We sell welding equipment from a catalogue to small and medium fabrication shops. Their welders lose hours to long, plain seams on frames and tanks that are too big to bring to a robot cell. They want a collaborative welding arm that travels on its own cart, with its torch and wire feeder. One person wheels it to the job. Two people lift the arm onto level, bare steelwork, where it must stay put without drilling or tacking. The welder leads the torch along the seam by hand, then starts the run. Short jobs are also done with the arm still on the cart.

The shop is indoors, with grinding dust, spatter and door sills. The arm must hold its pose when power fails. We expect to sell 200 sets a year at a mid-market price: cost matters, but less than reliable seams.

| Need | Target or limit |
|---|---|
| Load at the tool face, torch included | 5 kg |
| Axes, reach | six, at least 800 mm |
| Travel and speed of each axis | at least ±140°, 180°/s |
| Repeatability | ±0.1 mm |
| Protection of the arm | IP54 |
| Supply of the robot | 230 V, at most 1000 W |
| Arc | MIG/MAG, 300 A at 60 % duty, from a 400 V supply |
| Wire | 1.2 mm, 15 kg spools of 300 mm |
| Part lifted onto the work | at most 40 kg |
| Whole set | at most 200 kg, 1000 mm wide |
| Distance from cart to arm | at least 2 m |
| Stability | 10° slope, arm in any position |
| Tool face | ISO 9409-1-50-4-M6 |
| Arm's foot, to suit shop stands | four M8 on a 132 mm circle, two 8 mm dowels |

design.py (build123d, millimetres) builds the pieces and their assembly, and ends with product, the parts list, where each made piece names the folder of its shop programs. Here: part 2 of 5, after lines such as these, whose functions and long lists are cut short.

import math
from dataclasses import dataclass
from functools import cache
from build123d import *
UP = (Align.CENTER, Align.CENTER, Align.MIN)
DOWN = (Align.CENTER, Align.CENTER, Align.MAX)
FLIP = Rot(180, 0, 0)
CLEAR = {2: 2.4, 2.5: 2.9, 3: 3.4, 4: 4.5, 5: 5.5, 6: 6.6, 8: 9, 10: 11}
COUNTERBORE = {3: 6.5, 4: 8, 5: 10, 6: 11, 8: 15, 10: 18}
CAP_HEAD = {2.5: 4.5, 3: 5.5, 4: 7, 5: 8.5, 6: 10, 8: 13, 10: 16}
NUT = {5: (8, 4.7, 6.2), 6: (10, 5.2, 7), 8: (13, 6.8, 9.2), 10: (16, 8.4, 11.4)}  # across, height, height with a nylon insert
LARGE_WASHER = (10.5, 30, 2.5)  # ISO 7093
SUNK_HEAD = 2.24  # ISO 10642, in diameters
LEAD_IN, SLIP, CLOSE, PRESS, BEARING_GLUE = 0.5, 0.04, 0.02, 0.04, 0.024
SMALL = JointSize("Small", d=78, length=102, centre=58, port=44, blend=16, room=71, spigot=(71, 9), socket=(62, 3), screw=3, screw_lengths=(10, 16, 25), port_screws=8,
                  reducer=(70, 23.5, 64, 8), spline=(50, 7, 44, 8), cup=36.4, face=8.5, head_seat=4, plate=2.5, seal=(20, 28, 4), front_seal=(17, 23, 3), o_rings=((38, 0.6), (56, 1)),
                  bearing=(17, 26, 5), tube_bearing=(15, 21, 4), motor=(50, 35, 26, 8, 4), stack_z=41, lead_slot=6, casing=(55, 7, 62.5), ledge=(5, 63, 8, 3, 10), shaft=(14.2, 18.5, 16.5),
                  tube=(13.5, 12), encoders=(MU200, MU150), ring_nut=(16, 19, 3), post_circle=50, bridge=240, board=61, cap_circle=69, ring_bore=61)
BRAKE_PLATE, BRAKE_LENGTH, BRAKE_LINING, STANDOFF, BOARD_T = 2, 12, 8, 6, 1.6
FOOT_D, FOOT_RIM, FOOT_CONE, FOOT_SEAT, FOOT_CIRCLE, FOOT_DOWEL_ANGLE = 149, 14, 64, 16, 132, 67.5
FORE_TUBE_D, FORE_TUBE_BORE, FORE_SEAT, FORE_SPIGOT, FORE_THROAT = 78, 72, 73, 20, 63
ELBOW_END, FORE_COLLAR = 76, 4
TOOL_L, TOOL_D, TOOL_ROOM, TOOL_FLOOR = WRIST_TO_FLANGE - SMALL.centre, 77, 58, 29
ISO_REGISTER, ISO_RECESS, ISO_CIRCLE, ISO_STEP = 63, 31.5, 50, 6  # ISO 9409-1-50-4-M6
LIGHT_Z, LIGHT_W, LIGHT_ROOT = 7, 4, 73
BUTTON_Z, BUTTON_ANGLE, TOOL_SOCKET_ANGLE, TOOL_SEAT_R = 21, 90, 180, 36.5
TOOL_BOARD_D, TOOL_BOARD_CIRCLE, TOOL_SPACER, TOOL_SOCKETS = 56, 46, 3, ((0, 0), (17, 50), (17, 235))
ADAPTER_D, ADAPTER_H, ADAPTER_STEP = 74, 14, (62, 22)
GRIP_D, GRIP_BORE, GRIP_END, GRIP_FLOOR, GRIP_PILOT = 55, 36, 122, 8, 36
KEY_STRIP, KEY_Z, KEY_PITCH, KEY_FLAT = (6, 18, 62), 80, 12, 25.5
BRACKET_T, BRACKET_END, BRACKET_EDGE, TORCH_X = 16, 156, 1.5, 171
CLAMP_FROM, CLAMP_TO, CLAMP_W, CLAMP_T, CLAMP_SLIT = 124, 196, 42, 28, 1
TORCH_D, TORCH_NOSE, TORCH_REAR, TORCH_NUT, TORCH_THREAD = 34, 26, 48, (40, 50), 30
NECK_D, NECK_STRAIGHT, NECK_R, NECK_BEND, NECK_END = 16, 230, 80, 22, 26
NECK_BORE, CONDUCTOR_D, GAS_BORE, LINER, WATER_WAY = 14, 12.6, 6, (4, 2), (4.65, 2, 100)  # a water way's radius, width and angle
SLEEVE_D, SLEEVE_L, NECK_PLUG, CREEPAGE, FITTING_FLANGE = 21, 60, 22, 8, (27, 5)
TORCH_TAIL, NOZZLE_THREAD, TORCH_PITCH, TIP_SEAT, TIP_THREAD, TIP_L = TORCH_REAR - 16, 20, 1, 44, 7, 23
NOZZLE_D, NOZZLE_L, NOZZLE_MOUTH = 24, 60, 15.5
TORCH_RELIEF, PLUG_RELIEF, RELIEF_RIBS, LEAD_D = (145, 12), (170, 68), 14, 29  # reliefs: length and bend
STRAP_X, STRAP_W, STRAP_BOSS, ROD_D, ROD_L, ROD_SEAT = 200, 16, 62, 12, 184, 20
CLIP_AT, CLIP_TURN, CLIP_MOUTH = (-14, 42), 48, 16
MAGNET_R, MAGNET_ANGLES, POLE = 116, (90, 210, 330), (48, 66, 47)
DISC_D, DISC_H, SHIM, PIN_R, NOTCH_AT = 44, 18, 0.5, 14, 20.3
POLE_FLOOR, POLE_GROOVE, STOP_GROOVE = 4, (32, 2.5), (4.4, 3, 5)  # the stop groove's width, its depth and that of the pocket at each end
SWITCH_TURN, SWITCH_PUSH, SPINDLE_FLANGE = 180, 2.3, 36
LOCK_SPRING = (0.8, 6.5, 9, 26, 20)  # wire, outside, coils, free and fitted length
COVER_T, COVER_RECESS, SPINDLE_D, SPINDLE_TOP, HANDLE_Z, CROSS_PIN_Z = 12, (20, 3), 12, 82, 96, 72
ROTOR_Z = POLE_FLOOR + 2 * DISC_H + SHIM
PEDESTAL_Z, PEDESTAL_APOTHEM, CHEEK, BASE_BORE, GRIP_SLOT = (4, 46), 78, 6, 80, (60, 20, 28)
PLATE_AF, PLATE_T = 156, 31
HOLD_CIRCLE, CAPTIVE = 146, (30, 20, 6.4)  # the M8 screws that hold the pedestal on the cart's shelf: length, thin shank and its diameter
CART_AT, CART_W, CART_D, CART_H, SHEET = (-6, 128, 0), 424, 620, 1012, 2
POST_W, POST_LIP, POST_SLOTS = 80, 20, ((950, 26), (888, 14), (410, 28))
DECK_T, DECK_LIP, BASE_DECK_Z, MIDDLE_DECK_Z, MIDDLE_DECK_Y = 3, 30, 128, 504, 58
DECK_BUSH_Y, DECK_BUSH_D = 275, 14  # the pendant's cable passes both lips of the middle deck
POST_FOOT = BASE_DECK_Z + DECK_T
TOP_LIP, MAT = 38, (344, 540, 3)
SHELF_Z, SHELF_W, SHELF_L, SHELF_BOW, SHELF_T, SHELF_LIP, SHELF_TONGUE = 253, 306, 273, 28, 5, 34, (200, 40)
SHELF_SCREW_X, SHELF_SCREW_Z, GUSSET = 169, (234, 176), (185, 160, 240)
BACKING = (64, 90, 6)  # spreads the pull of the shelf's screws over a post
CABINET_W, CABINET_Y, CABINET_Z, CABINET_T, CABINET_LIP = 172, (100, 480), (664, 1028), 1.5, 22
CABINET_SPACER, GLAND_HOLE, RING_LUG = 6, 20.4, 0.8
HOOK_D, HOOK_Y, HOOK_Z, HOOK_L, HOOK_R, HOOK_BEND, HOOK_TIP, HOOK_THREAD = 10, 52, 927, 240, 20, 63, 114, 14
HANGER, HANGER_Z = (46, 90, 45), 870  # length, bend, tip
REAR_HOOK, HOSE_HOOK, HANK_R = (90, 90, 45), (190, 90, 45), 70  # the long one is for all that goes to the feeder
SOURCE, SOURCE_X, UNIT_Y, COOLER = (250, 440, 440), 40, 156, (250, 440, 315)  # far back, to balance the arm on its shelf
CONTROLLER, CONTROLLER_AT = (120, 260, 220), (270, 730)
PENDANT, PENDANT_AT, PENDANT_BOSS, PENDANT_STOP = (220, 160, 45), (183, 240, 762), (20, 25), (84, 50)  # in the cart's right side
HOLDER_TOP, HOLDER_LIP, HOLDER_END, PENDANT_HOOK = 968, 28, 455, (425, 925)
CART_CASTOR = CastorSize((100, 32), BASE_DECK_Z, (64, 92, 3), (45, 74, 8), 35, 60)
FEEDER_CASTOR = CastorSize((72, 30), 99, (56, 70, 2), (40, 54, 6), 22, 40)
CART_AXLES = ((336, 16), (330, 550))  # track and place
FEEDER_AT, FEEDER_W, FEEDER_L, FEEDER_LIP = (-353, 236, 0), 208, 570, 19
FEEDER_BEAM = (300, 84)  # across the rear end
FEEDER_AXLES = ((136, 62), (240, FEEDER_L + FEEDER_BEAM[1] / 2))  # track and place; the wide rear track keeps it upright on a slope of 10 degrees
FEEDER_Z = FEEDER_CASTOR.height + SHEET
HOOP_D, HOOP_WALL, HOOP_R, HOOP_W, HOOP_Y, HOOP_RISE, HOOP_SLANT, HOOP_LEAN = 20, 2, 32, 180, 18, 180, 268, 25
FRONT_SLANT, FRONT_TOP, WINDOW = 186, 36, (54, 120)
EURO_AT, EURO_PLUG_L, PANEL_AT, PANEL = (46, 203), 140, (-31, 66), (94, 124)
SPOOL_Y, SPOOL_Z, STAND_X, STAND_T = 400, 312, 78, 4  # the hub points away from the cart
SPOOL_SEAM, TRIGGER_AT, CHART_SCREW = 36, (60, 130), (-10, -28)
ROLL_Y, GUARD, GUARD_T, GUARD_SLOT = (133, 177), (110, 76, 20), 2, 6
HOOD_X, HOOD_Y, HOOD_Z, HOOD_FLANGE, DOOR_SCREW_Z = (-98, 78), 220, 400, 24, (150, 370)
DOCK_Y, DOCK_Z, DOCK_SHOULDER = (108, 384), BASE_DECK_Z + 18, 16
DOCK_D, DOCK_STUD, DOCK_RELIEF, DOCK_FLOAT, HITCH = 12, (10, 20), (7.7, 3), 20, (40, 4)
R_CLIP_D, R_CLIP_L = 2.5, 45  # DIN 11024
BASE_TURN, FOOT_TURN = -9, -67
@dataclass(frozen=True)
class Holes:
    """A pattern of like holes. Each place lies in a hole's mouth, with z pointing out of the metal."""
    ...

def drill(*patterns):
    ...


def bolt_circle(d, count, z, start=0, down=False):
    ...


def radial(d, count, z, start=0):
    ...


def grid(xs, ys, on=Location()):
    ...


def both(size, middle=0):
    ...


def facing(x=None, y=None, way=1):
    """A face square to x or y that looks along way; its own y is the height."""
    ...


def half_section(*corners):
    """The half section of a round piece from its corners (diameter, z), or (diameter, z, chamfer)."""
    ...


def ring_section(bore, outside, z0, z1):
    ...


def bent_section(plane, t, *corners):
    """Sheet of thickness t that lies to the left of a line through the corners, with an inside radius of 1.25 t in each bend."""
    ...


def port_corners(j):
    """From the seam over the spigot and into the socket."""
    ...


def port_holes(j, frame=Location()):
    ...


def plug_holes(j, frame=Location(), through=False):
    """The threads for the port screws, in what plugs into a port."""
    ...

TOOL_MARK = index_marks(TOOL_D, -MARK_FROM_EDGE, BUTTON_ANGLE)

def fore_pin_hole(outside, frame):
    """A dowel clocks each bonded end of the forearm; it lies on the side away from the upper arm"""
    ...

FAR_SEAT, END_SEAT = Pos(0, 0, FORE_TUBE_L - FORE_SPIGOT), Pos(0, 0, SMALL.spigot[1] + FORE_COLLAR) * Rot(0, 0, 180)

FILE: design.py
@cache
def make_forearm_end():
    plug, front, z0 = SMALL.plug, -SMALL.socket[1], SMALL.spigot[1] + 0.2
    z1, seat, bore = SMALL.spigot[1] + FORE_COLLAR, FORE_SEAT - 0.1, SMALL.socket[0] - 12
    with BuildPart() as end:
        revolve(half_section((bore, front, 1), (plug, front, LEAD_IN), (plug, z0), (FORE_TUBE_D, z0), (FORE_TUBE_D, z1), (seat, z1),
                             (seat, z1 + FORE_SPIGOT, LEAD_IN), (FORE_SEAT - 7, z1 + FORE_SPIGOT, 1), (FORE_SEAT - 7, z1 + 8), (bore, z1)), Axis.Z)
        drill(plug_holes(SMALL, through=True), fore_pin_hole(FORE_SEAT, END_SEAT))
    return end.part


def tool_flange_holes():
    return (Holes("tool screws", bolt_circle(ISO_CIRCLE, 4, -TOOL_L, 45, down=True), 6, 7.5, tapped=True),
            Holes("tool dowel", bolt_circle(ISO_CIRCLE, 1, -TOOL_L, 180, down=True), 6, 7, reamed=True),
            Holes("board screws", bolt_circle(TOOL_BOARD_CIRCLE, 2, -TOOL_FLOOR, 112.5), 2.5, 6.5, tapped=True),
            Holes("drag button", radial(TOOL_D, 1, -BUTTON_Z, BUTTON_ANGLE), 12, 11, tapped=True, through=True, counterbore=(16, TOOL_D / 2 - TOOL_SEAT_R), fine=1),
            Holes("tool socket", radial(TOOL_D, 1, -BUTTON_Z, TOOL_SOCKET_ANGLE), 8, 11, tapped=True, through=True, counterbore=(13, TOOL_D / 2 - TOOL_SEAT_R), fine=1),
            Holes("light ways", radial(LIGHT_ROOT, 6, -LIGHT_Z - LIGHT_W / 2, 30), 3, 9, through=True),
            port_holes(SMALL))


@cache
def make_tool_flange():
    step, light = ISO_STEP - TOOL_L, -LIGHT_Z - LIGHT_W
    with BuildPart() as flange:
        revolve(half_section((0, step), (ISO_RECESS, step), (ISO_RECESS, -TOOL_L, LEAD_IN), (ISO_REGISTER, -TOOL_L, LEAD_IN), (ISO_REGISTER, step), (TOOL_D, step, 1),
                             (TOOL_D, light), (LIGHT_ROOT, light), (LIGHT_ROOT, -LIGHT_Z), (TOOL_D, -LIGHT_Z), (TOOL_D, 0), *port_corners(SMALL),
                             (TOOL_ROOM, -SMALL.socket[1]), (TOOL_ROOM, -TOOL_FLOOR), (0, -TOOL_FLOOR)), Axis.Z)
        drill(*tool_flange_holes(), TOOL_MARK)
    return flange.part


@cache
def make_light_ring():
    with BuildPart() as ring:
        revolve(ring_section(LIGHT_ROOT - 1.2, TOOL_D + 0.4, 0, LIGHT_W), Axis.Z)
    return ring.part


@cache
def make_tool_board():
    with BuildPart() as board:
        Cylinder(TOOL_BOARD_D / 2, BOARD_T, align=UP)
        with Locations(*[Pos(0, 0, TOOL_FLOOR) * at for at in tool_flange_holes()[2].at]):
            Hole(1.35)
    return board.part


# Grip, torch and lead support

def adapter_holes():
    return (Holes("tool screws", bolt_circle(ISO_CIRCLE, 4, ADAPTER_H, 45), CLEAR[6], ADAPTER_H, through=True, counterbore=(COUNTERBORE[6], 8)),
            Holes("grip screws", bolt_circle(22, 4, ADAPTER_H - 3), 5, ADAPTER_H + 1, tapped=True, through=True),
            Holes("tool dowel", bolt_circle(ISO_CIRCLE, 1, 0, down=True), 5.98, 7, reamed=True))


@cache
def make_grip_adapter():
    pilot = ISO_RECESS - 2 * SLIP
    with BuildPart() as adapter:
        revolve(half_section((0, -4), (pilot, -4, LEAD_IN), (pilot, 0), (ADAPTER_D, 0, 1), (ADAPTER_D, ADAPTER_H, 2.5), (GRIP_PILOT, ADAPTER_H, LEAD_IN),
                             (GRIP_PILOT, ADAPTER_H - 3), (0, ADAPTER_H - 3)), Axis.Z)
        drill(*adapter_holes())
    return adapter.part


def grip_holes():
    return (Holes("bracket screws", bolt_circle((GRIP_D + GRIP_BORE) / 2, 4, GRIP_END, 45), 5, 11.5, tapped=True),
            Holes("grip screws", bolt_circle(22, 4, ADAPTER_H - 2.5, down=True), CLEAR[5], GRIP_FLOOR + 2.5, through=True))


@cache
def make_grip():
    pilot, floor, (collar, top) = GRIP_PILOT - SLIP, ADAPTER_H + GRIP_FLOOR, ADAPTER_STEP
    with BuildPart() as grip:
        revolve(half_section((0, ADAPTER_H - 2.5), (pilot, ADAPTER_H - 2.5, LEAD_IN), (pilot, ADAPTER_H), (collar, ADAPTER_H), (collar, top - 2), (GRIP_D, top + 2),
                             (GRIP_D, GRIP_END, LEAD_IN), (GRIP_BORE, GRIP_END, LEAD_IN), (GRIP_BORE, floor), (0, floor)), Axis.Z)
        with BuildSketch(Plane.YZ.offset(KEY_FLAT)):
            with Locations((0, KEY_Z)):
                RectangleRounded(KEY_STRIP[1] + 12, KEY_STRIP[2] + 1, 4.5)
        extrude(amount=5, mode=Mode.SUBTRACT)
        drill(*grip_holes())
    return grip.part


def bracket_holes():
    return (Holes("bracket screws", [Pos(0, 0, BRACKET_T - GRIP_END) * at for at in grip_holes()[0].at], CLEAR[5], BRACKET_T, through=True, counterbore=(COUNTERBORE[5], 5.5)),
            Holes("clamp screws", grid([CLAMP_FROM + 13], both(20), Pos(0, 0, BRACKET_T)), 6, BRACKET_T, tapped=True, through=True))


@cache
def make_torch_bracket():
    with BuildPart() as bracket:
        with BuildSketch() as outline:
            Polygon((-GRIP_D / 2, -GRIP_D / 2), (GRIP_D / 2, -GRIP_D / 2), (CLAMP_FROM, -CLAMP_W / 2), (BRACKET_END, -CLAMP_W / 2), (BRACKET_END, CLAMP_W / 2),
                    (CLAMP_FROM, CLAMP_W / 2), (GRIP_D / 2, GRIP_D / 2), (-GRIP_D / 2, GRIP_D / 2), align=None)
            fillet(outline.vertices().group_by(Axis.X)[0], 6)
            fillet(outline.vertices().group_by(Axis.X)[-1], 3)
        extrude(amount=BRACKET_T)
        chamfer(bracket.edges().group_by(Axis.Z)[-1], BRACKET_EDGE)
        drill(*bracket_holes())
    return bracket.part


def pinch_places(x):
    return grid(both(TORCH_NOSE + 6), both(14, CLAMP_T / 2), facing(x=x))


def clamp_holes():
    return (Holes("clamp screws", [Pos(0, 0, CLAMP_T - BRACKET_T) * at for at in bracket_holes()[1].at], CLEAR[6], CLAMP_T, through=True, counterbore=(COUNTERBORE[6], 10)),
            Holes("pinch screws", pinch_places(TORCH_X - CLAMP_SLIT / 2), 3, 10, tapped=True))


def clamp_cap_holes():
    return Holes("pinch screws", pinch_places(CLAMP_TO), CLEAR[3], CLAMP_TO - TORCH_X, through=True, counterbore=(COUNTERBORE[3], 4))


def clamp_outline(x0, x1):
    with BuildSketch(mode=Mode.PRIVATE) as outline:
        with Locations(((x0 + x1) / 2, 0)):
            RectangleRounded(x1 - x0, CLAMP_W, 1)
        with Locations((TORCH_X, 0)):
            Circle(TORCH_NOSE / 2, mode=Mode.SUBTRACT)
    return outline.sketch


@cache
def make_torch_clamp():
    with BuildPart() as clamp:
        extrude(clamp_outline(CLAMP_FROM, TORCH_X - CLAMP_SLIT / 2), amount=CLAMP_T)
        drill(*clamp_holes())
    return clamp.part


@cache
def make_clamp_cap():
    with BuildPart() as cap:
        extrude(clamp_outline(TORCH_X + CLAMP_SLIT / 2, CLAMP_TO), amount=CLAMP_T)
        drill(clamp_cap_holes())
    return cap.part


CLAMP_Z = GRIP_END + BRACKET_T
TORCH_FRONT = CLAMP_Z + CLAMP_T
NECK_Z = TORCH_FRONT - SLEEVE_L
NECK_SCREW, NECK_SCREW_L = Holes("neck screw", radial(TORCH_D, 1, NECK_Z + 12, 270), 5, 8, tapped=True, through=True), 8


@cache
def make_torch_body():
    """Of phenolic laminate: a second insulation between neck and arm. Its flat bears on the bracket's end and clocks it."""
    nose = TORCH_NOSE - CLOSE
    with BuildPart() as body:
        revolve(half_section((16, TORCH_TAIL, LEAD_IN), (TORCH_THREAD, TORCH_TAIL, 1), (TORCH_THREAD, TORCH_REAR - 4), (TORCH_THREAD - 2.4, TORCH_REAR - 4), (TORCH_THREAD - 2.4, TORCH_REAR),
                             (TORCH_D, TORCH_REAR), (TORCH_D, CLAMP_Z), (nose, CLAMP_Z), (nose, TORCH_FRONT, LEAD_IN), (SLEEVE_D, TORCH_FRONT, LEAD_IN),
                             (SLEEVE_D, NECK_Z), (16, NECK_Z)), Axis.Z)
        with Locations((BRACKET_END - TORCH_X, 0, CLAMP_Z)):
            Box(TORCH_D, TORCH_D, BRACKET_T + 1, align=(Align.MAX, Align.CENTER, Align.MAX), mode=Mode.SUBTRACT)
        drill(NECK_SCREW)
    return body.part


# The neck is a bought, water-cooled unit. A dead outer tube and an insulating tube lie round its conductor,
# which takes water to the tip holder and back
NECK_TIP = Pos(-NECK_R, 0, NECK_STRAIGHT) * Rot(0, -NECK_BEND, 0) * Pos(NECK_R, 0, NECK_END)


def neck_line(start, end):
    with BuildLine(Plane.XZ, mode=Mode.PRIVATE) as line:
        straight = Line((0, start), (0, NECK_STRAIGHT))
        bend = JernArc(straight @ 1, straight % 1, NECK_R, NECK_BEND)
        Line(bend @ 1, bend @ 1 + (bend % 1) * (NECK_END + end))
    return line.line


def tube_section(outside, bore, z, water_ways=False):
    radius, width, angle = WATER_WAY
    with BuildSketch(Plane.XY.offset(z), mode=Mode.PRIVATE) as section:
        Circle(outside / 2)
        Circle(bore / 2, mode=Mode.SUBTRACT)
        for side in (90, 270) if water_ways else ():
            SlotArc(Edge.make_circle(radius, start_angle=side - angle / 2, end_angle=side + angle / 2), width, mode=Mode.SUBTRACT)
    return section.sketch


@cache
def make_torch_sleeve():
    """The neck's seat. The screw in the torch body enters its hole, and so holds and clocks the neck."""
    outside = SLEEVE_D - SLIP
    with BuildPart() as sleeve:
        revolve(half_section((NECK_D, 0), (outside, 0, 1), (outside, SLEEVE_L, LEAD_IN), (NECK_D, SLEEVE_L)), Axis.Z)
        with Locations(Pos(0, 0, -NECK_Z) * NECK_SCREW.at[0]):
            Hole(NECK_SCREW.d / 2, NECK_SCREW_L)
    return sleeve.part


@cache
def make_torch_neck():
    with BuildPart() as collar:
        revolve(half_section((NECK_BORE, -11), (NECK_D, -11), (22, -4), (22, 3), (NECK_BORE, 3)), Axis.Z)
    with BuildPart() as neck:
        sweep(tube_section(NECK_D, NECK_BORE, 0), neck_line(0, -11))
        with Locations(NECK_TIP):
            add(collar.part)
    return neck.part


@cache
def make_neck_insulation():
    with BuildPart() as insulation:
        sweep(tube_section(NECK_BORE, CONDUCTOR_D, -CREEPAGE), neck_line(-CREEPAGE, 3 + CREEPAGE))
    return insulation.part


@cache
def make_neck_conductor():
    with BuildPart() as conductor:
        sweep(tube_section(CONDUCTOR_D, GAS_BORE, -NECK_PLUG, True), neck_line(-NECK_PLUG, 0))
    return conductor.part


FITTING_TAIL = TORCH_REAR - TORCH_NUT[1]


@cache
def make_wire_liner():
    """The end of the lead's liner: it butts against the contact tip."""
    with BuildPart() as liner:
        sweep(tube_section(*LINER, FITTING_TAIL - NECK_Z), neck_line(FITTING_TAIL - NECK_Z, TIP_SEAT - TIP_THREAD))
    return liner.part


def diffuser_holes():
    return Holes("gas holes", radial(12, 4, 26, 45), 2, 5, through=True), Holes("contact tip", [Pos(0, 0, TIP_SEAT)], 6, TIP_THREAD + 2, tapped=True, through=True)


@cache
def make_diffuser():
    """The tip holder. The water turns round in its ring chamber, under the nozzle's seat."""
    radius, width, _ = WATER_WAY
    guide = LINER[0] + 0.2
    with BuildPart() as head:
        revolve(half_section((GAS_BORE, 0), (CONDUCTOR_D, 0), (CONDUCTOR_D, 23), (12, 24), (12, TIP_SEAT, 1), (guide, TIP_SEAT), (guide, 31), (GAS_BORE, 28)), Axis.Z)
        revolve(ring_section(2 * radius - width, 2 * radius + width, 0, 22), Axis.Z, mode=Mode.SUBTRACT)
        drill(*diffuser_holes())
    return head.part


@cache
def make_nozzle_insulator():
    relief = NOZZLE_THREAD - 1.6
    with BuildPart() as bush:
        revolve(half_section((NECK_BORE, 3), (NOZZLE_D + 2, 3, 1), (NOZZLE_D + 2, 10, 1), (relief, 10), (relief, 12), (NOZZLE_THREAD, 12), (NOZZLE_THREAD, 20, LEAD_IN),
                             (CONDUCTOR_D, 20), (CONDUCTOR_D, 3 + CREEPAGE), (NECK_BORE, 3 + CREEPAGE)), Axis.Z)
    return bush.part


NOZZLE_TAP = Holes("thread", [FLIP], NOZZLE_THREAD, 12, tapped=True, fine=TORCH_PITCH)


@cache
def make_nozzle():
    bore = NOZZLE_THREAD - TORCH_PITCH
    with BuildPart() as nozzle:
        revolve(half_section((bore, 0), (NOZZLE_D, 0), (NOZZLE_D, 34), (NOZZLE_MOUTH + 4, NOZZLE_L, LEAD_IN), (NOZZLE_MOUTH, NOZZLE_L),
                             (NOZZLE_MOUTH, NOZZLE_L - 12), (bore, 30)), Axis.Z)
        drill(NOZZLE_TAP)
    return nozzle.part


@cache
def make_support_rod():
    with BuildPart() as rod:
        revolve(half_section((0, -ROD_SEAT), (ROD_D, -ROD_SEAT, 1), (ROD_D, ROD_L, 1), (0, ROD_L)), Axis.Z)
    return rod.part


CLIP_SCREW = Pos(11, -11, 0) * Rot(90, 0, 0)
CLIP_EYE = Pos(CLIP_AT[0], 0, CLIP_AT[1]) * Rot(0, 90 - CLIP_TURN, 0)


@cache
def make_lead_clip():
    with BuildPart() as clip:
        with Locations((4, 0, 0)):
            Box(36, 22, 20)
        fillet(clip.edges(), 2)
        with BuildSketch(Plane.XZ):
            Polygon((-12, 8), (2, 8), (CLIP_AT[0] + 16, CLIP_AT[1] - 8), (CLIP_AT[0] + 4, CLIP_AT[1] - 16), align=None)
        extrude(amount=6, both=True)
        with Locations(CLIP_EYE):
            Cylinder(LEAD_D / 2 + 5, 22)
            Cylinder(LEAD_D / 2 + 1.5, 24, mode=Mode.SUBTRACT)
        with BuildSketch(CLIP_EYE * Pos(0, -LEAD_D / 2 - 2)):  # the lead is pushed in through this mouth
            Trapezoid(CLIP_MOUTH + 10, 7, 50)
        extrude(amount=12, both=True, mode=Mode.SUBTRACT)
        with Locations((0, 0, 6)):
            Cylinder(ROD_D / 2 + 0.02, 20, align=DOWN, mode=Mode.SUBTRACT)
        with Locations((3, 0, 0)):
            Box(22, 2, 20, align=(Align.MIN, Align.CENTER, Align.CENTER), mode=Mode.SUBTRACT)
        with Locations(CLIP_SCREW):
            Hole(CLEAR[5] / 2)
    return clip.part


# Magnetic base

def cheek_places(half_width, frame=Location()):
    return [frame * at for way in (1, -1) for at in grid(both(32), (12, 30), facing(y=way * half_width, way=way))]


def pole_holes():
    return (Holes("cover screws", grid(both(34), both(52), Pos(0, 0, POLE[2])), 4, 5.5, tapped=True),
            Holes("cheek screws", cheek_places(POLE[1] / 2), 5, 7.5, tapped=True),
            Holes("clocking pin", [Pos(0, NOTCH_AT) * FLIP], 2.98, POLE_FLOOR, through=True, reamed=True))


@cache
def make_pole_housing():
    """Two poles, parted by 2 mm webs and a groove in the sole. A thin floor shuts the discs in, so only the steel soles touch the work."""
    with BuildPart() as pole:
        Box(*POLE, align=UP)
        with Locations((0, 0, POLE[2])):
            Hole(DISC_D / 2 + 0.1, POLE[2] - POLE_FLOOR)
        chamfer(pole.edges().filter_by(GeomType.CIRCLE).sort_by(Axis.Z)[-1], LEAD_IN)
        Box(POLE[0], *POLE_GROOVE, align=UP, mode=Mode.SUBTRACT)
        drill(*pole_holes())
    return pole.part


@cache
def make_thrust_ring():
    """Switched on, the discs push each other apart; this ring leads the force into the cover."""
    with BuildPart() as ring:
        revolve(half_section((SPINDLE_FLANGE + 0.4, 0, 0.3), (DISC_D, 0, 0.3), (DISC_D, POLE[2] - ROTOR_Z - 0.2, 0.3), (SPINDLE_FLANGE + 0.4, POLE[2] - ROTOR_Z - 0.2, 0.3)), Axis.Z)
    return ring.part


SPINDLE_FOOT, SPRING_SEAT = ROTOR_Z + SWITCH_PUSH, (LOCK_SPRING[1] + 0.5, ROTOR_Z + LOCK_SPRING[4])


def spindle_holes():
    return (Holes("drive pins", bolt_circle(2 * PIN_R, 2, SPINDLE_FOOT, 90, down=True), 3.98, POLE[2] - SPINDLE_FOOT, through=True, reamed=True),
            Holes("cross pin", radial(SPINDLE_D, 1, CROSS_PIN_Z), 3, SPINDLE_D, through=True))


@cache
def make_magnet_spindle():
    """Its spring lifts the stop pin into a pocket of the cover at OFF and at ON. It turns only while the handle is pushed down."""
    seat, floor = SPRING_SEAT
    with BuildPart() as spindle:
        revolve(half_section((0, floor), (seat, floor), (seat, SPINDLE_FOOT, LEAD_IN), (SPINDLE_FLANGE, SPINDLE_FOOT), (SPINDLE_FLANGE, POLE[2]), (SPINDLE_D - 0.05, POLE[2]),
                             (SPINDLE_D - 0.05, SPINDLE_TOP, LEAD_IN), (0, SPINDLE_TOP)), Axis.Z)
        drill(*spindle_holes())
    return spindle.part


@cache
def make_lock_spring():
    wire, outside, _, _, fitted = LOCK_SPRING
    with BuildPart() as spring:
        revolve(ring_section(outside - 2 * wire, outside, 0, fitted), Axis.Z)
    return spring.part


def magnet_cover_holes():
    return (Holes("cover screws", [Pos(0, 0, COVER_T - POLE[2]) * at for at in pole_holes()[0].at], CLEAR[4], COVER_T, through=True, counterbore=(COUNTERBORE[4], 4.5)),
            Holes("spindle", [Pos(0, 0, COVER_T)], SPINDLE_D, COVER_T, through=True, reamed=True, counterbore=COVER_RECESS))


def stop_arc():
    return Edge.make_circle(PIN_R, start_angle=90, end_angle=90 + SWITCH_TURN)


@cache
def make_magnet_cover():
    with BuildPart() as cover:
        with BuildSketch():
            RectangleRounded(*POLE[:2], 2)
        extrude(amount=COVER_T)
        chamfer(cover.edges().group_by(Axis.Z)[-1], 1)
        drill(*magnet_cover_holes())
        chamfer(cover.edges().group_by(Axis.Z)[0].sort_by_distance((0, 0, 0))[0], LEAD_IN)
        with BuildSketch():
            SlotArc(stop_arc(), STOP_GROOVE[0])
        extrude(amount=STOP_GROOVE[1], mode=Mode.SUBTRACT)
        with Locations(stop_arc() @ 0, stop_arc() @ 1):
            Cylinder(STOP_GROOVE[0] / 2, STOP_GROOVE[2], align=UP, mode=Mode.SUBTRACT)
    return cover.part


MAGNET_PLACES = [Rot(0, 0, angle) * Pos(MAGNET_R, 0, 0) for angle in MAGNET_ANGLES]
FORK = POLE[1] / 2 + 0.05
SLOT_PLACES = radial(2 * PEDESTAL_APOTHEM, 3, 19, 270)


def pedestal_holes():
    return (Holes("plate screws", bolt_circle(114, 3, PEDESTAL_Z[1], 90), 10, 21, tapped=True),
            Holes("cheek screws", [at for frame in MAGNET_PLACES for at in cheek_places(FORK + CHEEK, frame)], CLEAR[5], CHEEK, through=True, countersink=SUNK_HEAD * 5),
            Holes("shelf screws", bolt_circle(HOLD_CIRCLE, 3, PEDESTAL_Z[0], 90, down=True), 8, 23, tapped=True, counterbore=(10, 11)))  # the loose screws' tips stand in the counterbores


@cache
def make_pedestal():
    with BuildPart() as pedestal:
        with BuildSketch() as outline:
            RegularPolygon(PEDESTAL_APOTHEM, 3, major_radius=False, rotation=90)
            with Locations(*MAGNET_PLACES):
                with Locations((POLE[0] / 2, 0)):
                    Rectangle(2 * POLE[0], 2 * (FORK + CHEEK), align=(Align.MAX, Align.CENTER))
                with Locations((-POLE[0] / 2 - 7, 0)):
                    Rectangle(2 * POLE[0], 2 * FORK, align=(Align.MIN, Align.CENTER), mode=Mode.SUBTRACT)
            fillet([v for v in outline.vertices() if Vector(v).length < MAGNET_R], 6.5)
            Circle(BASE_BORE / 2, mode=Mode.SUBTRACT)
        extrude(outline.sketch.moved(Pos(0, 0, PEDESTAL_Z[0])), amount=PEDESTAL_Z[1] - PEDESTAL_Z[0])
        with BuildSketch(*SLOT_PLACES) as finger_slots:
            SlotOverall(*GRIP_SLOT[:2], rotation=90)
        extrude(finger_slots.sketch, amount=-GRIP_SLOT[2], mode=Mode.SUBTRACT)
        drill(*pedestal_holes())
    return pedestal.part


def adapter_plate_holes():
    turn = FOOT_TURN - BASE_TURN
    return (Holes("plate screws", bolt_circle(114, 3, PLATE_T, 90), CLEAR[10], PLATE_T, through=True, counterbore=(COUNTERBORE[10], 14)),
            Holes("foot bolts", bolt_circle(FOOT_CIRCLE, 4, PLATE_T, turn + 45), 8, 17, tapped=True),
            Holes("dowels", bolt_circle(FOOT_CIRCLE, 2, PLATE_T, turn + FOOT_DOWEL_ANGLE), 7.98, 12, reamed=True))


@cache
def make_adapter_plate():
    with BuildPart() as plate:
        with BuildSketch() as outline:
            RegularPolygon(PLATE_AF / 2, 8, major_radius=False, rotation=22.5)
            fillet(outline.vertices(), 20)
            Circle(BASE_BORE / 2, mode=Mode.SUBTRACT)
        extrude(amount=PLATE_T)
        drill(*adapter_plate_holes())
    return plate.part


# Cart

CART_CASTOR_AT = [at for track, y in CART_AXLES for at in grid(both(track), [y])]
FEEDER_CASTOR_AT = [at for track, y in FEEDER_AXLES for at in grid(both(track), [y])]
SHELF_SCREWS = grid(both(2 * SHELF_SCREW_X), SHELF_SCREW_Z, facing(y=0, way=-1))
RAIL_Z = (CABINET_Z[0] + 40, CABINET_Z[1] - 63)
CABINET_SCREWS = grid((-CABINET_Y[0] - 50, 110 - CABINET_Y[1]), RAIL_Z, facing(x=-CART_W / 2, way=-1))
HOOK_AT = facing(x=-CART_W / 2, way=-1) * Pos(-HOOK_Y, HOOK_Z)
HANGER_AT = facing(x=CART_W / 2) * Pos(HOOK_Y, HANGER_Z)
DOCK_AT = [facing(x=SHEET - CART_W / 2, way=-1) * Pos(CART_AT[1] - FEEDER_AT[1] - y, DOCK_Z) * Rot(0, 0, turn) for y, turn in zip(DOCK_Y, (180, 0))]
REAR = Pos(0, CART_D, 0) * Rot(0, 0, 180)


def castor_screws(c, places):
    return [place * at for place in places for at in grid(both(c.holes[0]), both(c.holes[1]), Pos(0, 0, c.height - c.plate[2]) * FLIP)]


COOLER_AT, SOURCE_AT = Pos(0, UNIT_Y, BASE_DECK_Z + DECK_T), Pos(SOURCE_X, UNIT_Y, MIDDLE_DECK_Z + DECK_T)
SOURCE_SOCKETS = grid(both(160), [190], facing(y=0, way=-1))
SOURCE_GLANDS = [facing(y=SOURCE[1]) * Pos(x, z) for x, z in ((70, 120), (-70, 360), (0, 60), (90, 60), (-45, 60))]
COOLER_COUPLINGS = grid([70], (270, 230), COOLER_AT * facing(y=COOLER[1]))  # flow and return
PENDANT_PLACE = facing(x=PENDANT_AT[0]) * Pos(PENDANT_AT[1], PENDANT_AT[2] + PENDANT[1] / 2)
PENDANT_OUTLET = Pos(0, -PENDANT[1] / 2, PENDANT[2] / 2) * Rot(90, 0, 0)
PENDANT_HOOK_AT = facing(x=PENDANT_AT[0] - 1) * Pos(*PENDANT_HOOK)
DECK_BUSHES = [facing(x=side * (CART_W / 2 - SHEET), way=side) * Pos(side * DECK_BUSH_Y, MIDDLE_DECK_Z - 16) for side in (-1, 1)]
HOLDER_SCREWS = grid((150, 290, 430), [CART_H - 23], facing(x=CART_W / 2 + SHEET))


def unit_screws(place=Location()):
    return grid(both(SOURCE[0] + 24), (120, SOURCE[1] - 120), place * Pos(0, 0, 2))


@cache
def make_post(side):
    """side: -1 at the front left, 1 at the front right; turned half round, they are the rear posts."""
    edge, lip = side * CART_W / 2, side * (CART_W / 2 - POST_W)
    with BuildPart() as post:
        extrude(bent_section(Plane.XY.offset(POST_FOOT), SHEET, *[(lip, POST_LIP), (lip, 0), (edge, 0), (edge, POST_W)][::side]), amount=CART_H - 5 - POST_FOOT, dir=(0, 0, 1))
        with BuildSketch(Plane.XZ):
            for z, length in POST_SLOTS:
                with Locations((side * 154, z)):
                    SlotOverall(length, 6, rotation=90)
        extrude(amount=-SHEET, mode=Mode.SUBTRACT)
        with Locations(*SHELF_SCREWS):
            Hole(CLEAR[6] / 2, 5)
        with Locations(HOOK_AT, HANGER_AT):
            Hole(10.5 / 2, 5)
    return post.part


def tray_section(plane, t, width, z, lip):
    return bent_section(plane, t, *[(-width / 2, z + lip), (-width / 2, z), (width / 2, z), (width / 2, z + lip)][::1 if lip > 0 else -1])


@cache
def make_base_deck():
    with BuildPart() as deck:
        extrude(tray_section(Plane.XZ.offset(-5), DECK_T, CART_W - 2 * SHEET, BASE_DECK_Z, DECK_LIP), amount=CART_D - 10, dir=(0, 1, 0))
        with BuildSketch(Plane.XY.offset(BASE_DECK_Z)):
            with Locations(*CART_CASTOR_AT[:2]):
                RectangleRounded(*CART_CASTOR.plate[:2], 6)  # tongues over the front castors
        extrude(amount=DECK_T)
        with Locations(*castor_screws(CART_CASTOR, CART_CASTOR_AT)):
            Hole(CLEAR[8] / 2, 7)
        with Locations(*unit_screws(COOLER_AT)):
            Hole(CLEAR[6] / 2, 6)
        with Locations(*DOCK_AT):
            Hole(10.5 / 2, 6)
    return deck.part


@cache
def make_middle_deck():
    with BuildPart() as deck:
        extrude(tray_section(Plane.XZ.offset(-MIDDLE_DECK_Y), DECK_T, CART_W - 2 * SHEET, MIDDLE_DECK_Z + DECK_T, -DECK_LIP), amount=CART_D - MIDDLE_DECK_Y - 30, dir=(0, 1, 0))
        with Locations(*unit_screws(SOURCE_AT)):
            Hole(CLEAR[6] / 2, 6)
        with Locations(*DECK_BUSHES):
            Hole(DECK_BUSH_D / 2, 5)
    return deck.part


@cache
def make_side_rail():
    """Carries the cabinet."""
    with BuildPart() as rail:
        extrude(bent_section(Plane.XZ.offset(-POST_W + 16), DECK_T, (0, 15), (0, -25), (25, -25)), amount=CART_D - 2 * POST_W + 32, dir=(0, 1, 0))
        with Locations(*[Pos(CART_W / 2, 0, -RAIL_Z[0]) * at for at in CABINET_SCREWS[::2]]):
            Hole(CLEAR[6] / 2, 5)
    return rail.part


@cache
def make_cart_top():
    width, depth = CART_W + 2 * SHEET, CART_D + 2 * SHEET
    with BuildPart() as top:
        extrude(tray_section(Plane.XZ, SHEET, width, 0, -TOP_LIP), amount=depth / 2 - 5, both=True)
        extrude(tray_section(Plane.YZ, SHEET, depth, 0, -TOP_LIP), amount=width / 2 - 5, both=True)
        with Locations(*[Pos(0, -CART_D / 2, -CART_H) * at for at in HOLDER_SCREWS]):
            Hole(CLEAR[4] / 2, 5)
    return top.part


@cache
def make_pendant_holder():
    """It hangs from the top's right lip. The pendant stands in its trough, with its cable's boss in the slot; the cable hangs on a hook beside it."""
    (x, y, z), tab = PENDANT_AT, CART_W / 2 - SHEET
    back, lip, floor, (front, rear) = x - 1 - SHEET, x + PENDANT[2] + 1 + SHEET, z - SHEET, both(PENDANT[0], y)
    with BuildPart() as holder:
        extrude(bent_section(Plane.XZ.offset(-front), SHEET, (tab, CART_H - 8), (tab, HOLDER_TOP), (back, HOLDER_TOP), (back, floor), (lip, floor), (lip, z + HOLDER_LIP)),
                amount=HOLDER_END - front, dir=(0, 1, 0))
        with Locations((back, rear, PENDANT_HOOK[1] - 30)):
            Box(lip - back, HOLDER_END - rear, PENDANT[1], align=(Align.MIN, Align.MIN, Align.MAX), mode=Mode.SUBTRACT)
        with Locations((x + 10, y, floor)):
            Box(PENDANT[2], PENDANT_BOSS[0] + 4, 2 * HOLDER_LIP, align=(Align.MIN, Align.CENTER, Align.MIN), mode=Mode.SUBTRACT)
        with Locations(*HOLDER_SCREWS):
            Hole(5.4 / 2, 5)  # for self-clinching nuts M4
        with Locations(PENDANT_HOOK_AT):
            Hole(10.5 / 2, 5)
    return holder.part


@cache
def make_top_mat():
    with BuildPart() as mat:
        with BuildSketch():
            RectangleRounded(*MAT[:2], 5)
        extrude(amount=MAT[2])
    return mat.part


@cache
def make_shelf():
    flat = SHELF_W / 2 - 2.25 * SHELF_T - 1
    with BuildPart() as shelf:
        extrude(tray_section(Plane.XZ.offset(1), SHELF_T, SHELF_W, SHELF_Z, -SHELF_LIP), amount=SHELF_L - 1, dir=(0, -1, 0))
        with BuildSketch(Plane.XY.offset(SHELF_Z)):
            with BuildLine():
                bow = ThreePointArc((-flat, -SHELF_L), (0, -SHELF_L - SHELF_BOW), (flat, -SHELF_L))
                Line(bow @ 1, bow @ 0)
            make_face()
            RectangleRounded(SHELF_TONGUE[0], 2 * SHELF_TONGUE[1], 10)  # under the rear magnet
        extrude(amount=SHELF_T, dir=(0, 0, -1))
        with Locations(*[CART.inverse() * at for at, _ in PEDESTAL_BOLTS]):
            Hole(CLEAR[8] / 2, SHELF_T + 1)
    return shelf.part

@cache
def make_shelf_bracket(side):
    edge, low, reach = GUSSET
    web = side * SHELF_W / 2
    with BuildPart() as bracket:
        extrude(bent_section(Plane.XY.offset(low), DECK_T, *[(side * edge, 0), (web, 0), (web, -reach)][::side]), amount=SHELF_Z - 2 - low, dir=(0, 0, 1))
        with BuildSketch(Plane.YZ):
            Polygon((-reach, low), (-30, low), (-reach, SHELF_Z - 28), align=None)
        extrude(amount=edge, both=True, mode=Mode.SUBTRACT)
        with Locations(*SHELF_SCREWS):
            Hole(CLEAR[6] / 2, 5)
    return bracket.part


@cache
def make_backing_plate():
    with BuildPart() as plate:
        with BuildSketch():
            RectangleRounded(*BACKING[:2], 4)
            with Locations(*grid([0], both(SHELF_SCREW_Z[0] - SHELF_SCREW_Z[1]))):
                Circle(CLEAR[6] / 2, mode=Mode.SUBTRACT)
        extrude(amount=BACKING[2])
    return plate.part


CABINET_WALL = -CART_W / 2 + SHEET - CABINET_SPACER
CABINET_SIDE = CABINET_WALL - CABINET_W
COVER_SCREWS = grid((-CABINET_Y[0] - 60, 60 - CABINET_Y[1]), (CABINET_Z[0] + 13, CABINET_Z[1] - 13), facing(x=CABINET_SIDE - CABINET_T, way=-1))
CONTROLLER_SCREWS = grid(both(CONTROLLER[1] + 20, -CONTROLLER_AT[0]), (CONTROLLER_AT[1] + 30, CONTROLLER_AT[1] + 170), facing(x=CABINET_WALL - CABINET_T - 2, way=-1))
GLANDS = grid([CABINET_WALL - 85], [CABINET_Y[0] + 70 * k for k in (1, 2, 3)], Pos(0, 0, CABINET_Z[0])) + [Pos(CABINET_WALL - 40, DECK_BUSH_Y, CABINET_Z[0])]
SWITCH_AT, NETWORK_AT = grid([40 - CABINET_Y[1]], (975, 915), facing(x=CABINET_SIDE - CABINET_T, way=-1))
EARTH_STUDS = [Pos(CABINET_WALL - 40, CABINET_Y[1] - 40, CABINET_Z[0]) * Rot(180, 0, 90),
               facing(y=CABINET_Y[1]) * Pos(100 - CABINET_WALL, CABINET_Z[0] + 130) * Rot(0, 0, -90)]  # in floor and cover; the lead leaves along x
STOP_AT, STOP_BUTTON_X = Pos(CABINET_WALL - 88, 215, CABINET_Z[1]), 20
STOP_SCREWS = grid(both(80), [0], STOP_AT * Pos(0, 0, -CABINET_T) * FLIP)


@cache
def make_cabinet_body():
    low, high = CABINET_Z
    with BuildPart() as body:
        extrude(bent_section(Plane.XZ.offset(-CABINET_Y[0] - 4), CABINET_T, (CABINET_SIDE, low + CABINET_LIP), (CABINET_SIDE, low), (CABINET_WALL, low), (CABINET_WALL, high),
                             (CABINET_SIDE, high), (CABINET_SIDE, high - CABINET_LIP)), amount=CABINET_Y[1] - CABINET_Y[0] - 8, dir=(0, 1, 0))
        with Locations(*CABINET_SCREWS, *CONTROLLER_SCREWS, *STOP_SCREWS):
            Hole(CLEAR[6] / 2, 8)
        with Locations(*COVER_SCREWS):
            Hole(3.2 / 2, 5)
        with Locations(*GLANDS, STOP_AT):
            Hole(GLAND_HOLE / 2, 3)
        with Locations(EARTH_STUDS[0]):
            Hole(CLEAR[5] / 2, 3)
    return body.part


@cache
def make_cabinet_cover():
    front, rear = CABINET_Y
    with BuildPart() as cover:
        extrude(bent_section(Plane.XY.offset(CABINET_Z[0]), CABINET_T, (CABINET_WALL, rear), (CABINET_SIDE - CABINET_T, rear), (CABINET_SIDE - CABINET_T, front), (CABINET_WALL, front)),
                amount=CABINET_Z[1] - CABINET_Z[0], dir=(0, 0, 1))
        with Locations(*COVER_SCREWS):
            Hole(CLEAR[4] / 2, 5)
        with Locations(EARTH_STUDS[1]):
            Hole(CLEAR[5] / 2, 3)
        with Locations(SWITCH_AT, NETWORK_AT):
            Hole(GLAND_HOLE / 2, 3)
        with BuildSketch(facing(y=rear) * Pos(CABINET_W / 2 - CABINET_WALL, sum(CABINET_Z) / 2)):  # vents, low and high
            with GridLocations(10, 270, 12, 2):
                SlotOverall(50, 4, rotation=90)
        extrude(amount=-CABINET_T, mode=Mode.SUBTRACT)
    return cover.part


@cache
def make_cable_hook(length=HOOK_L, bend=HOOK_BEND, tip=HOOK_TIP):
    with BuildPart() as hook:
        with BuildLine():
            FilletPolyline((0, 0, -HOOK_THREAD), (0, 0, length), (0, tip * math.sin(math.radians(bend)), length + tip * math.cos(math.radians(bend))), radius=HOOK_R)
        with BuildSketch(Plane.XY.offset(-HOOK_THREAD)):
            Circle(HOOK_D / 2)
        sweep()
        chamfer(hook.faces().filter_by(GeomType.PLANE).edges(), 1)
    return hook.part


def make_lead_hanger():
    return make_cable_hook(*HANGER)


def make_rear_hook():
    return make_cable_hook(*REAR_HOOK)


def make_hose_hook():
    return make_cable_hook(*HOSE_HOOK)


# Wire feeder

SLANT = Pos(0, HOOP_Y, FEEDER_Z + HOOP_RISE) * Rot(90 - HOOP_LEAN, 0, 0)  # the leaning part of the front; y runs up it
FRONT = facing(y=HOOP_Y, way=-1)
EURO_SCREWS = [FRONT * Pos(*EURO_AT) * Pos(way * 24, -way * 24, 4) for way in (1, -1)]
PANEL_SCREWS = grid(both(PANEL[0] - 12, PANEL_AT[0]), both(PANEL[1] - 12, PANEL_AT[1]), SLANT * Pos(0, 0, 3))
STAND_SCREWS = grid([STAND_X - 30], both(70, SPOOL_Y), Pos(0, 0, FEEDER_Z + STAND_T))
DRIVE_SCREWS = grid((-50, 16), (120, 200), Pos(0, 0, FEEDER_Z + STAND_T))
NAME_AT, NAME_SCREWS = SLANT * Pos(0, FRONT_SLANT - 20), grid(both(HOOP_W - 2 * HOOP_D), [0], Pos(0, 0, 1))
TRIGGER_PLACE = FRONT * Pos(*TRIGGER_AT)
DOOR_SCREWS = grid([HOOD_Y + HOOD_FLANGE - 11], DOOR_SCREW_Z, facing(x=HOOD_X[1] + CABINET_T))
# Hoses and cables come in under the spool, which is thus free to come off
INLET_AT, VALVE_AT, CURRENT_GLAND, *HOOD_GLANDS = (facing(y=HOOD_Y) * Pos(-x, z) for x, z in (EURO_AT, (-76, 128), (50, 122), (-44, 125), (-14, 125), (16, 125)))
FEEDER_COUPLINGS = grid((-100, -68), [125], facing(x=HOOD_X[0], way=-1))  # for the torch lead's water hoses
GUARD_AT = facing(x=EURO_AT[0] - 7) * Pos(sum(ROLL_Y) / 2, EURO_AT[1])
GUARD_POSTS = Holes("guard screws", grid([0], both(52), GUARD_AT * Pos(0, 0, GUARD[2] - GUARD_T)), 4, 8, tapped=True)
HUB_AT = facing(x=STAND_X - STAND_T, way=-1) * Pos(-SPOOL_Y, SPOOL_Z)


@cache
def make_feeder_base():
    """Its open rear end is welded to the beam."""
    with BuildPart() as base:
        extrude(tray_section(Plane.XZ.offset(-5), SHEET, FEEDER_W, FEEDER_Z, -FEEDER_LIP), amount=FEEDER_L - 5, dir=(0, 1, 0))
        extrude(bent_section(Plane.YZ, SHEET, (FEEDER_L, FEEDER_Z), (0, FEEDER_Z), (0, FEEDER_Z - FEEDER_LIP)), amount=FEEDER_W / 2 - 5, both=True)
        with Locations(*castor_screws(FEEDER_CASTOR, FEEDER_CASTOR_AT[:2]), *STAND_SCREWS, *DRIVE_SCREWS):
            Hole(CLEAR[6] / 2, 7)
    return base.part


@cache
def make_feeder_beam():
    """Carries the rear castors."""
    length, width = FEEDER_BEAM
    with BuildPart() as beam:
        extrude(tray_section(Plane.YZ.shift_origin((0, FEEDER_AXLES[1][1], 0)), SHEET, width, FEEDER_Z, -FEEDER_LIP), amount=length / 2, both=True)
        with Locations(*castor_screws(FEEDER_CASTOR, FEEDER_CASTOR_AT[2:])):
            Hole(CLEAR[6] / 2, 7)
    return beam.part


@cache
def make_feeder_hoop():
    knee, top = SLANT.position, (SLANT * Pos(0, HOOP_SLANT)).position
    left = [Vector(-HOOP_W / 2, 0, 0) + p for p in (Vector(0, HOOP_Y, FEEDER_Z), knee, top)]
    with BuildPart() as hoop:
        with BuildLine():
            FilletPolyline(*left, *[p + Vector(HOOP_W, 0, 0) for p in left[::-1]], radius=HOOP_R)
        with BuildSketch(Plane(left[0])):
            Circle(HOOP_D / 2)
            Circle(HOOP_D / 2 - HOOP_WALL, mode=Mode.SUBTRACT)
        sweep()
    return hoop.part


@cache
def make_feeder_front():
    knee, top = SLANT.position, (SLANT * Pos(0, FRONT_SLANT)).position
    with BuildPart() as front:
        extrude(bent_section(Plane.YZ, SHEET, (top.Y + FRONT_TOP, top.Z), (top.Y, top.Z), (knee.Y, knee.Z), (HOOP_Y, FEEDER_Z)), amount=(HOOP_W - HOOP_D) / 2, both=True)
        with BuildSketch(FRONT * Pos(EURO_AT[0], 302)) as window:  # to the wire drive
            Rectangle(*WINDOW)
            chamfer(window.vertices().group_by(Axis.Y)[0].sort_by(Axis.X)[0], 10)
        extrude(amount=8, both=True, mode=Mode.SUBTRACT)
        with Locations(SLANT * Pos(EURO_AT[0], 68)):
            Box(*WINDOW, 16, mode=Mode.SUBTRACT)
        with Locations(SLANT * Pos(*PANEL_AT)):
            Box(PANEL[0] - 22, PANEL[1] - 22, 10, mode=Mode.SUBTRACT)
        with Locations(FRONT * Pos(*EURO_AT)):
            Hole(18, 5)
        with Locations(*EURO_SCREWS, *PANEL_SCREWS):
            Hole(3.2 / 2, 8)
        with Locations(*[NAME_AT * at for at in NAME_SCREWS]):
            Hole(2.2 / 2, 5)
        with Locations(TRIGGER_PLACE):
            Hole(6.2, 5)
    return front.part


@cache
def make_name_plate():
    with BuildPart() as plate:
        with BuildSketch():
            RectangleRounded(HOOP_W - HOOP_D - 4, 30, 2)
        extrude(amount=1)
        with Locations(*NAME_SCREWS):
            Hole(CLEAR[3] / 2)
    return plate.part


def trim_to_front(gap):
    """Cuts a side wall off along the feeder's front."""
    with Locations(FRONT * Pos(0, 0, -gap), SLANT * Pos(0, 0, -gap)):
        Box(FEEDER_W, 2 * HOOD_Z, HOOD_Y, align=UP, mode=Mode.SUBTRACT)


@cache
def make_feeder_hood():
    """Left and rear wall, and a flange for the door."""
    left, right = HOOD_X[0], HOOD_X[1] - CABINET_T
    with BuildPart() as hood:
        extrude(bent_section(Plane.XY.offset(FEEDER_Z), CABINET_T, (right, HOOD_Y + HOOD_FLANGE), (right, HOOD_Y), (left, HOOD_Y), (left, HOOP_Y)), amount=HOOD_Z - FEEDER_Z, dir=(0, 0, 1))
        trim_to_front(HOOP_D / 2)
        with Locations(INLET_AT, VALVE_AT, *FEEDER_COUPLINGS):
            Hole(6.2, 3)
        with Locations(CURRENT_GLAND, *HOOD_GLANDS):
            Hole(GLAND_HOLE / 2, 3)
        with Locations(*DOOR_SCREWS):
            Hole(5.4 / 2, 5)  # for self-clinching nuts M4
    return hood.part


@cache
def make_hood_roof():
    front = HOOP_Y + (HOOD_Z - FEEDER_Z - HOOP_RISE) * math.tan(math.radians(HOOP_LEAN))
    with BuildPart() as roof:
        with BuildSketch():
            with Locations((HOOD_X[0], HOOD_Y)):
                Rectangle(HOOD_X[1] - HOOD_X[0], HOOD_Y - front - 2 * SHEET, align=(Align.MIN, Align.MAX))
            with Locations((-HOOP_W / 2, front)):
                RectangleRounded(HOOP_D + 6, HOOP_D + 6, 3, mode=Mode.SUBTRACT)
        extrude(amount=CABINET_T)
    return roof.part


@cache
def make_feeder_door():
    """Its front edge tucks behind the hoop, and two thumb screws hold it."""
    with BuildPart() as door:
        with Locations((HOOD_X[1], HOOP_Y, FEEDER_Z + 1)):
            Box(CABINET_T, HOOD_Y + HOOD_FLANGE - HOOP_Y, HOOD_Z - FEEDER_Z - 1, align=Align.MIN)
        trim_to_front(2 * SHEET)
        with Locations(*DOOR_SCREWS):
            Hole(CLEAR[4] / 2)
    return door.part


@cache
def make_spool_stand():
    with BuildPart() as stand:
        extrude(bent_section(Plane.XZ.offset(-SPOOL_Y), STAND_T, (STAND_X - 90, FEEDER_Z), (STAND_X, FEEDER_Z), (STAND_X, SPOOL_Z + 45)), amount=60, both=True)
        with Locations(*STAND_SCREWS):
            Hole(CLEAR[6] / 2, 5)
        with Locations(HUB_AT):
            Hole(CLEAR[10] / 2, 5)
    return stand.part


DOCK_REACH = CART_AT[0] - CART_W / 2 + SHEET - LARGE_WASHER[2] - FEEDER_AT[0] - FEEDER_W / 2 - HITCH[1]
DOCK_CLIP = DOCK_REACH + HITCH[1] + 4
DOCK_L = DOCK_CLIP + 8
DOCK_HOLE = Holes("clip", radial(DOCK_D, 1, DOCK_CLIP), 3, DOCK_D, through=True)


@cache
def make_dock_pin():
    """The feeder rolls on to two of these from the side, and an R-clip keeps it on each."""
    (stud, length), (root, width) = DOCK_STUD, DOCK_RELIEF
    with BuildPart() as pin:
        revolve(half_section((0, -length), (stud, -length, 1), (stud, -width), (root, -width), (root, 0), (DOCK_SHOULDER, 0), (DOCK_SHOULDER, DOCK_REACH, LEAD_IN),
                             (DOCK_D, DOCK_REACH), (DOCK_D, DOCK_L, 2.5), (0, DOCK_L)), Axis.Z)
        drill(DOCK_HOLE)
    return pin.part


@cache
def make_hitch_plate():
    """Its slot lets cart and feeder each ride over a sill on its own wheels."""
    top, foot = DOCK_FLOAT + DOCK_D + 4, FEEDER_Z - FEEDER_LIP - DOCK_Z
    with BuildPart() as plate:
        with BuildSketch():
            with Locations((0, (top + foot) / 2)):
                RectangleRounded(HITCH[0], top - foot, 6)
            SlotCenterToCenter(2 * DOCK_FLOAT, DOCK_D + 1, rotation=90, mode=Mode.SUBTRACT)
        extrude(amount=HITCH[1])
    return plate.part


# Bought parts

def hexagon(across, z):
    with BuildSketch(Plane.XY.offset(z), mode=Mode.PRIVATE) as sketch:
        RegularPolygon(across / 2, 6, major_radius=False)
    return sketch.sketch


@cache
def make_screw(standard, d, length):
    sunk = (SUNK_HEAD - 1) * d / 2
    head, top = {"ISO4762": ([(d, 0), (CAP_HEAD.get(d), 0), (CAP_HEAD.get(d), d, d / 10)], d),
                 "ISO4026": ([(d, 0)], 0),
                 "ISO10642": ([(d, -sunk), (SUNK_HEAD * d, 0)], 0),
                 "ISO7380": ([(d, 0), (1.75 * d, 0), (1.7 * d, 0.2 * d), (d, 0.55 * d)], 0.55 * d),
                 "TAPPING": ([(d, 0), (1.9 * d, 0), (1.9 * d, 0.4 * d), (1.2 * d, 0.7 * d)], 0.7 * d)}[standard]
    with BuildPart() as screw:
        revolve(half_section((0, -length), (d, -length, d / 10), *head, (0, top)), Axis.Z)
        extrude(hexagon({"ISO4762": 0.78, "ISO4026": 0.5}.get(standard, 0.62) * d, top), amount=-0.45 * d, mode=Mode.SUBTRACT)
    return screw.part


@cache
def make_nut(d, insert=True):
    across, height, top = NUT[d]
    with BuildPart() as nut:
        extrude(hexagon(across, 0), amount=height)
        if insert:
            revolve(half_section((0, height), (0.94 * across, height), (0.8 * across, top), (0, top)), Axis.Z)
        Hole(d / 2)
    return nut.part


@cache
def make_pin(d, length):
    with BuildPart() as pin:
        revolve(half_section((0, 0), (d, 0, d / 12), (d, length, d / 12), (0, length)), Axis.Z)
    return pin.part


@cache
def make_spacer(bore, outside, length):
    with BuildPart() as spacer:
        revolve(ring_section(bore, outside, 0, length), Axis.Z)
    return spacer.part


@cache
def make_captive_screw():
    """Its thin shank hangs in a thin nut on the shelf, so it stays there when the arm is lifted off."""
    length, shank, thin = CAPTIVE
    with BuildPart() as screw:
        revolve(half_section((0, -length), (8, -length, 0.8), (8, -shank), (thin, -shank), (thin, 0), (CAP_HEAD[8], 0), (CAP_HEAD[8], 8, 0.8), (0, 8)), Axis.Z)
        extrude(hexagon(0.78 * 8, 8), amount=-3.6, mode=Mode.SUBTRACT)
    return screw.part


@cache
def make_thumb_screw():
    with BuildPart() as screw:
        revolve(half_section((0, -8), (4, -8, 0.4), (4, 0), (16, 0, 0.4), (16, 3.5, 0.4), (0, 3.5)), Axis.Z)
    return screw.part


@cache
def make_clinch_nut():
    with BuildPart() as nut:
        revolve(half_section((4, -0.9), (5.4, -0.9), (5.4, 0), (7.9, 0), (7.9, 2), (4, 2)), Axis.Z)
    return nut.part


@cache
def make_r_clip():
    grip, loop, bend, y = (DOCK_D + R_CLIP_D) / 2 + 0.05, 2.4 * R_CLIP_D, 2 * R_CLIP_D, 3.2 * R_CLIP_D
    x = math.sqrt((grip + bend) ** 2 - y ** 2)
    back = -x - math.sqrt((bend + loop) ** 2 - (y - loop) ** 2)
    f, g, tip = loop / (loop + bend), grip / (grip + bend), R_CLIP_L + back - loop - R_CLIP_D / 2
    with BuildPart() as clip:
        with BuildLine() as wire:
            Line((tip, 0), (back, 0))
            a = TangentArc((back, 0), (back + f * (-x - back), loop + f * (y - loop)), tangent=(-1, 0))
            b = TangentArc(a @ 1, (-g * x, g * y), tangent=a % 1)
            c = TangentArc(b @ 1, (g * x, g * y), tangent=b % 1)
            TangentArc(c @ 1, (x + 0.77 * bend, y - 0.64 * bend), tangent=c % 1)  # the lip
        with BuildSketch(Plane((tip, 0, 0), z_dir=(-1, 0, 0))):
            Circle(R_CLIP_D / 2)
        sweep(path=wire.line)
    return clip.part


@cache
def make_standoff(length):
    with BuildPart() as standoff:
        extrude(hexagon(4, 0), amount=length)
        Cylinder(1.25, 6, align=DOWN)
        with Locations((0, 0, length)):
            Hole(1.25, 5.2)
    return standoff.part


@cache
def make_magnet_disc(driven):
    with BuildPart() as disc:
        revolve(half_section((0, 0), (DISC_D - 0.2 * driven, 0, LEAD_IN), (DISC_D - 0.2 * driven, DISC_H, LEAD_IN), (0, DISC_H)), Axis.Z)
        if driven:
            with Locations(*bolt_circle(2 * PIN_R, 2, DISC_H, 90)):
                Hole(2.05, 8)
        else:
            with Locations((0, NOTCH_AT + 1, 0)):
                Box(3.1, 5.4, 5, align=UP, mode=Mode.SUBTRACT)  # on the north pole
    return disc.part


@cache
def make_wear_shim():
    with BuildPart() as shim:
        Cylinder(DISC_D / 2 - 0.3, SHIM, align=UP)
    return shim.part


@cache
def make_t_handle():
    foot = POLE[2] + COVER_T
    with BuildPart() as handle:
        with Locations((0, 0, HANDLE_Z)):
            Cylinder(7.5, 54, rotation=(90, 0, 0))
        fillet(handle.edges().filter_by(GeomType.CIRCLE), 4)
        revolve(half_section((SPINDLE_D, foot), (16, foot), (17, HANDLE_Z - 6), (13, HANDLE_Z), (0, HANDLE_Z), (0, SPINDLE_TOP), (SPINDLE_D, SPINDLE_TOP)), Axis.Z)
        with Locations(*spindle_holes()[1].at):
            Hole(1.5)
    return handle.part


@cache
def make_panel_part(thread, behind, collar, height, bore):
    """A socket, button or gland: its thread behind the panel, a collar and a round nose in front."""
    with BuildPart() as part:
        revolve(half_section((0, -behind), (thread, -behind, LEAD_IN), (thread, 0), (collar, 0), (collar, min(3, height), LEAD_IN), (0, min(3, height))), Axis.Z)
        Cylinder(thread / 2, height, align=UP)
        with Locations((0, 0, height)):
            Hole(bore[0] / 2, bore[1])
    return part.part
